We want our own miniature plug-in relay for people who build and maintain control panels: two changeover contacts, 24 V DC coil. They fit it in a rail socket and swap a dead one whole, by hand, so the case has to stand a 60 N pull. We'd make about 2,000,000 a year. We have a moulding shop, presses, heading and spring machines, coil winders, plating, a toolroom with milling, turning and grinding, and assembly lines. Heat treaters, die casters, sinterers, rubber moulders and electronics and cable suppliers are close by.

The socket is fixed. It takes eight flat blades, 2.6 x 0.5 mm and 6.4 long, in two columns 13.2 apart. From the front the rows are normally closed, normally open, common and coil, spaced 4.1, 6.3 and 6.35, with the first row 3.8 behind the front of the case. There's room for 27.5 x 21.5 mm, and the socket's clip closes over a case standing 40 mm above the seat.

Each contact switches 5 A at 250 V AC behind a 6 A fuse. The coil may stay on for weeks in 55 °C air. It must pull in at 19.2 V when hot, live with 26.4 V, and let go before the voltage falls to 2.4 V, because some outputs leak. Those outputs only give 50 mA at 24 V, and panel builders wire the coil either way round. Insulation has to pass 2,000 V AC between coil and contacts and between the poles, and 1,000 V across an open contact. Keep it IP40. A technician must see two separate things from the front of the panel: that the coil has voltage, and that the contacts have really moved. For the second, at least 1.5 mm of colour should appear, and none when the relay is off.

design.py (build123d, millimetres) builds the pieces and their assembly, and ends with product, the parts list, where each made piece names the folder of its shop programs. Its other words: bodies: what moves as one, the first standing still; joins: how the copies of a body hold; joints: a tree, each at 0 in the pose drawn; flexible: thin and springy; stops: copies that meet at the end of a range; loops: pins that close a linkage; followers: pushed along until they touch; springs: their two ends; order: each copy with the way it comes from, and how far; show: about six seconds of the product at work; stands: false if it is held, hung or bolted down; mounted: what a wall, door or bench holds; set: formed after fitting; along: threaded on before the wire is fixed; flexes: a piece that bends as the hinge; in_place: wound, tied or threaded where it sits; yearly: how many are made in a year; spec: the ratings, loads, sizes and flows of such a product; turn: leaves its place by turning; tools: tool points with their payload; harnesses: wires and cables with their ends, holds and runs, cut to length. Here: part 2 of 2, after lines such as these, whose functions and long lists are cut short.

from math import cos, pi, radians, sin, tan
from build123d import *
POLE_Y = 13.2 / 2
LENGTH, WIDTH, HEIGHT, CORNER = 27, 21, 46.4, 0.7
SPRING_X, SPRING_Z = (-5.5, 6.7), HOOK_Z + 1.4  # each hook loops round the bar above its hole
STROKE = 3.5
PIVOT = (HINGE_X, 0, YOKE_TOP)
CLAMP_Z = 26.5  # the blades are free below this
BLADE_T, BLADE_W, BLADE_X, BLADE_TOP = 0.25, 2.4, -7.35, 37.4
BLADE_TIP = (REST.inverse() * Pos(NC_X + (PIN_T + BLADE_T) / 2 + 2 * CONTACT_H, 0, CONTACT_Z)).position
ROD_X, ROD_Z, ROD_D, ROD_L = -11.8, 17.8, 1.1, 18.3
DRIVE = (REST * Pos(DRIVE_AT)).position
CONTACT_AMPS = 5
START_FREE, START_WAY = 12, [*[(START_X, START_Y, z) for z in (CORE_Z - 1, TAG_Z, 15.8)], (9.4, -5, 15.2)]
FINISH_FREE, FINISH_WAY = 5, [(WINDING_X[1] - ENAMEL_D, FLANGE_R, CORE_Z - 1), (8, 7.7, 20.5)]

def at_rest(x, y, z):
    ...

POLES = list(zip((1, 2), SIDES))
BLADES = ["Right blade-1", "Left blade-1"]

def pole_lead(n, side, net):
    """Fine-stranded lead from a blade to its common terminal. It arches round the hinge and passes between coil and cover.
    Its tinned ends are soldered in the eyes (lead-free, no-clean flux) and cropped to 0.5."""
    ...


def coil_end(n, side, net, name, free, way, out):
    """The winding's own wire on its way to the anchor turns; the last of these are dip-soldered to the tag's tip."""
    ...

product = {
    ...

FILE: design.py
    "pieces": {
        "Base": {"folder": "base", "material": "PBT-GF30 V0", "finish": "#a2a4aa plastic"},
        "Cover": {"folder": "cover", "material": "PC V0", "finish": "clear"},
        "Cap": {"folder": "cap", "material": "PC-ABS V0", "finish": "#33384c plastic"},
        "Contact terminal": {"folder": "contact_terminal", "material": "brass C260", "finish": "silver", "set": True},
        "Common terminal": {"folder": "common_terminal", "material": "brass C260", "finish": "silver", "set": True},
        "Coil terminal": {"folder": "coil_terminal", "material": "brass C260", "finish": "silver", "set": True},
        "Fixed contact": {"folder": "fixed_contact", "material": "fine silver", "finish": "silver", "set": True},
        "Moving contact": {"folder": "moving_contact", "material": "fine silver", "finish": "silver", "set": True},
        "Right blade": {"folder": "right_blade", "material": "phosphor bronze", "finish": "phosphor bronze", "flexible": True},
        "Left blade": {"folder": "left_blade", "material": "phosphor bronze", "finish": "phosphor bronze", "flexible": True},
        "Residual shim": {"folder": "residual_shim", "material": "phosphor bronze", "finish": "phosphor bronze"},
        "Carrier": {"folder": "carrier", "material": "PBT-GF30 V0", "finish": "#94979e plastic", "set": True},
        "Armature": {"folder": "armature", "material": "steel DC01", "finish": "nickel"},
        "Yoke": {"folder": "yoke", "material": "steel DC01", "finish": "nickel", "set": True},
        "Core": {"folder": "core", "material": "cold-heading steel C10C", "finish": "nickel", "set": True},
        "Bobbin": {"folder": "bobbin", "material": "PBT-GF30 V0", "finish": "#a2a4aa plastic", "set": True},
        "Winding": {"folder": "winding", "material": "copper winding", "finish": "copper"},
        "Anchor turns": {"folder": "anchor_turns", "material": "copper winding", "finish": "copper"},
        "Coil wrap": {"folder": "coil_wrap", "material": "insulation winding", "finish": "#e4dfea plastic"},
        "Coil tag": {"folder": "coil_tag", "material": "brass C260", "finish": "tin", "set": True},
        "Return spring": {"folder": "return_spring", "material": "stainless steel 304", "finish": "stainless steel"},
        "Flag": {"folder": "flag", "material": "PA6 V0", "finish": "#33384c plastic", "flexible": True},
        "Flag colour": {"bought": "opaque orange two-part pad-printing ink for PA6", "finish": "#f56a14 paint", "grams": 0.001},
        "Lamp holder": {"folder": "lamp_holder", "material": "PA6 V0", "finish": "#94979e plastic"},
        "LED": {"bought": "LED 3 mm green bipolar (two chips back to back) 2 V 3 mA, leads formed", "finish": "green plastic", "grams": 0.12},
        "Resistor": {"bought": "resistor 8.2 kohm 0.4 W metal film 0204, leads formed", "finish": "#3f8fc4 paint", "grams": 0.09},
    },
    "bodies": {
        "frame": ["Base-1"],
        "armature": ["Armature-1", "Residual shim-1", "Carrier-1", *BLADES],
        "flag": ["Flag-1", "Flag colour-1"],
        **{f"contact {n}": [f"Moving contact-{n}"] for n, s in POLES},
    },
    "joins": [
        # Riveting and staking swell each shank, stub and stud to fill its hole; they are drawn with their play
        *[[f"Contact terminal-{n}", "Base-1", "stake"] for n in range(1, 5)],
        *[[f"Fixed contact-{n}", f"Contact terminal-{n}", "stake"] for n in range(1, 5)],
        *[[f"{kind} terminal-{n}", "Base-1", "stake"] for kind in ("Common", "Coil") for n, s in POLES],
        *[[f"Moving contact-{n}", BLADES[n - 1], "stake"] for n, s in POLES],
        *[["Carrier-1", blade, "overmould"] for blade in BLADES],
        *[[f"Coil tag-{n}", "Bobbin-1", "press"] for n, s in POLES],
        ["Carrier-1", "Armature-1", "stake"], ["Carrier-1", "Residual shim-1", "stake"], ["Core-1", "Yoke-1", "stake"],
        ["Yoke-1", "Base-1", "stake"], ["Bobbin-1", "Base-1", "stake"], ["Lamp holder-1", "Bobbin-1", "press"],
        ["Winding-1", "Bobbin-1", "linked"], ["Coil wrap-1", "Winding-1", "glue"],
        *[[f"Anchor turns-{n}", f"Coil tag-{n}", "solder"] for n, s in POLES],  # dipped at the tip
        *[[part, f"Coil {kind}-{n}", "solder"] for kind in ("terminal", "tag") for n, part in ((1, "Resistor-1"), (2, "LED-1"))],
        ["LED-1", "Resistor-1", "solder"],
        ["Flag colour-1", "Flag-1", "glue"],  # printed
        ["Cover-1", "Base-1", "snap"], ["Cap-1", "Cover-1", "snap"],
    ],
    "joints": [
        {"name": "pull in", "type": "hinge", "on": "frame", "moves": "armature", "at": PIVOT, "axis": [0, -1, 0], "range": [0, STROKE]},
        {"name": "flag", "type": "hinge", "on": "armature", "moves": "flag", "at": list(DRIVE), "axis": [0, 1, 0]},
        # The blades bend once the NO contacts have closed, which gives overtravel and wipe.
        *[{"name": f"blade {n}", "type": "hinge", "on": "armature", "moves": f"contact {n}", "at": at_rest(BLADE_X, s * POLE_Y, CLAMP_Z),
           "axis": [0, 1, 0], "range": [0, 3.2], "flexes": BLADES[n - 1]} for n, s in POLES],
    ],
    "loops": [{"between": ["frame", "flag"], "type": "slot", "at": [ROD_X, 0, ROD_Z], "axis": [0, 1, 0], "along": [0, 0, 1]}],
    "stops": [
        {"joint": "pull in", "at": 0, "between": ["Moving contact-1", "Fixed contact-1"]},  # both NC contacts share this
        {"joint": "pull in", "at": STROKE, "between": ["Residual shim-1", "Core-1"]},
    ],
    "followers": [{"joint": f"blade {n}", "between": [f"Moving contact-{n}", f"Fixed contact-{n + 2}"], "toward": -1} for n, s in POLES],
    "springs": [{"copy": "Return spring-1", "from": ["armature", [SPRING_X[0], 0, SPRING_Z]], "to": ["frame", [SPRING_X[1], 0, SPRING_Z]]}],
    # Socket pins on the -y side: 4 NC, 8 NO, 12 common (41), 14 coil (A2); on the +y side: 1 NC, 5 NO, 9 common (11), 13 coil (A1).
    # The lamp's own leads join each tag to its coil terminal.
    "harnesses": [
        pole_lead(*POLES[0], "COM41"),
        pole_lead(*POLES[1], "COM11"),
        coil_end(*POLES[0], "A2", "Coil start", START_FREE, START_WAY, [0, 1, -1.5]),
        coil_end(*POLES[1], "A1", "Coil finish", FINISH_FREE, FINISH_WAY, [-1, 0, 1]),
    ],
    "order": [
        {"put": ["Base-1"]},
        *[step for n, way in zip(range(1, 5), (1, 1, -1, -1)) for step in (
            {"group": f"post {n}", "steps": [{"put": [f"Contact terminal-{n}"]}, {"put": [f"Fixed contact-{n}"], "from": [way, 0, 0], "travel": 3}]},
            {"put": [f"@post {n}"], "from": [0, 0, 1], "travel": 20})],
        {"put": ["Common terminal-1", "Common terminal-2", "Coil terminal-1", "Coil terminal-2"], "from": [0, 0, 1], "travel": 20},
        {"group": "magnet", "steps": [
            {"put": ["Bobbin-1"]}, {"put": ["Coil tag-1", "Coil tag-2"], "from": [0, 0, -1], "travel": 6},  # still straight
            *[{"put": [part], "in_place": "wound"} for part in ("Anchor turns-1", "Winding-1", "Anchor turns-2")],  # one wire, in one pass of the winder
            {"put": ["Coil wrap-1"], "in_place": "wound"},  # then the tags are dipped and bent forward
            {"put": ["Yoke-1"], "from": [0, 0, 1], "travel": 32}, {"put": ["Core-1"], "from": [-1, 0, 0], "travel": 20},
            {"put": ["Lamp holder-1"], "from": [0, 0, 1], "travel": 10}]},
        {"put": ["@magnet"], "from": [0, 0, 1], "travel": 15},
        {"group": "lamp", "steps": [{"put": ["Resistor-1"]}, {"put": ["LED-1"], "from": [0, 0, 1], "travel": 5}]},  # soldered in a jig, away from the holder
        {"put": ["@lamp"], "from": [0, 0, 1], "travel": 30},
        {"group": "rocker", "steps": [
            {"put": BLADES}, {"put": ["Carrier-1"], "from": [-1, 0, 0], "travel": 8},  # moulded round the blades, not slid on
            {"put": ["Moving contact-1", "Moving contact-2"], "from": [1, 0, 0], "travel": 5}, *[{"put": [part], "from": [1, 0, 0], "travel": 5} for part in ("Armature-1", "Residual shim-1")]]},
        {"put": ["@rocker"], "turn": {"at": at_rest(*BLADE_TIP), "axis": [0, -1, 0], "angle": 6.5}, "path": [[0, 0, 3.5], [-12, 0, 0]]},
        {"put": ["Return spring-1"], "from": [0, 0, 1], "travel": 8},  # stretched, and each hook threaded through its hole
        # The leads come with the rocker, and are soldered to the common terminals here.
        # Then gap and overtravel are set by bending the posts, pull-in by bending the spring's anchor with tongs that bear on the yoke
        {"group": "printed flag", "steps": [{"put": ["Flag-1"]}, {"put": ["Flag colour-1"], "from": [0, 0, 1], "travel": 5}]},
        {"put": ["@printed flag"], "from": [-1, 0, 0], "travel": 8},
        {"put": ["Cover-1"], "from": [0, 0, 1], "travel": 38},
        {"put": ["Cap-1"], "from": [0, 0, 1], "travel": 7},
    ],
    "stands": False,
    "mounted": [*[f"Contact terminal-{n}" for n in range(1, 5)], *[f"{kind} terminal-{n}" for kind in ("Common", "Coil") for n, s in POLES]],  # the socket holds the pins
    "show": [{"light": True, "seconds": 0.3}, {"move": {"pull in": STROKE}, "seconds": 0.7}, {"light": True, "seconds": 1},
             {"light": False, "seconds": 0.3}, {"move": {"pull in": 0}, "seconds": 0.7}, {"light": False, "seconds": 0.7},
             {"light": True, "seconds": 0.3}, {"move": {"pull in": STROKE}, "seconds": 0.5}, {"light": True, "seconds": 0.8},
             {"light": False, "seconds": 0.2}, {"move": {"pull in": 0}, "seconds": 0.5}],
    # Volts, amps and hz are the contacts'; the panel fuses them at 6 A. The coil and lamp run on 24 V DC
    "spec": {"size": [LENGTH, WIDTH, HEIGHT], "grams": 34, "volts": 250, "amps": CONTACT_AMPS, "hz": 50, "watts_lost": 1.5, "ip": 40,
             "loads": [{"on": "Cover-1", "newtons": 60, "way": [0, 0, 1]}],
             "mates": [["Base-1", "relay 14 blade"]],
             "swap": {"pull": [0, 0, 1], "grip": "Cover-1", "live": False, "tools": False}},
}
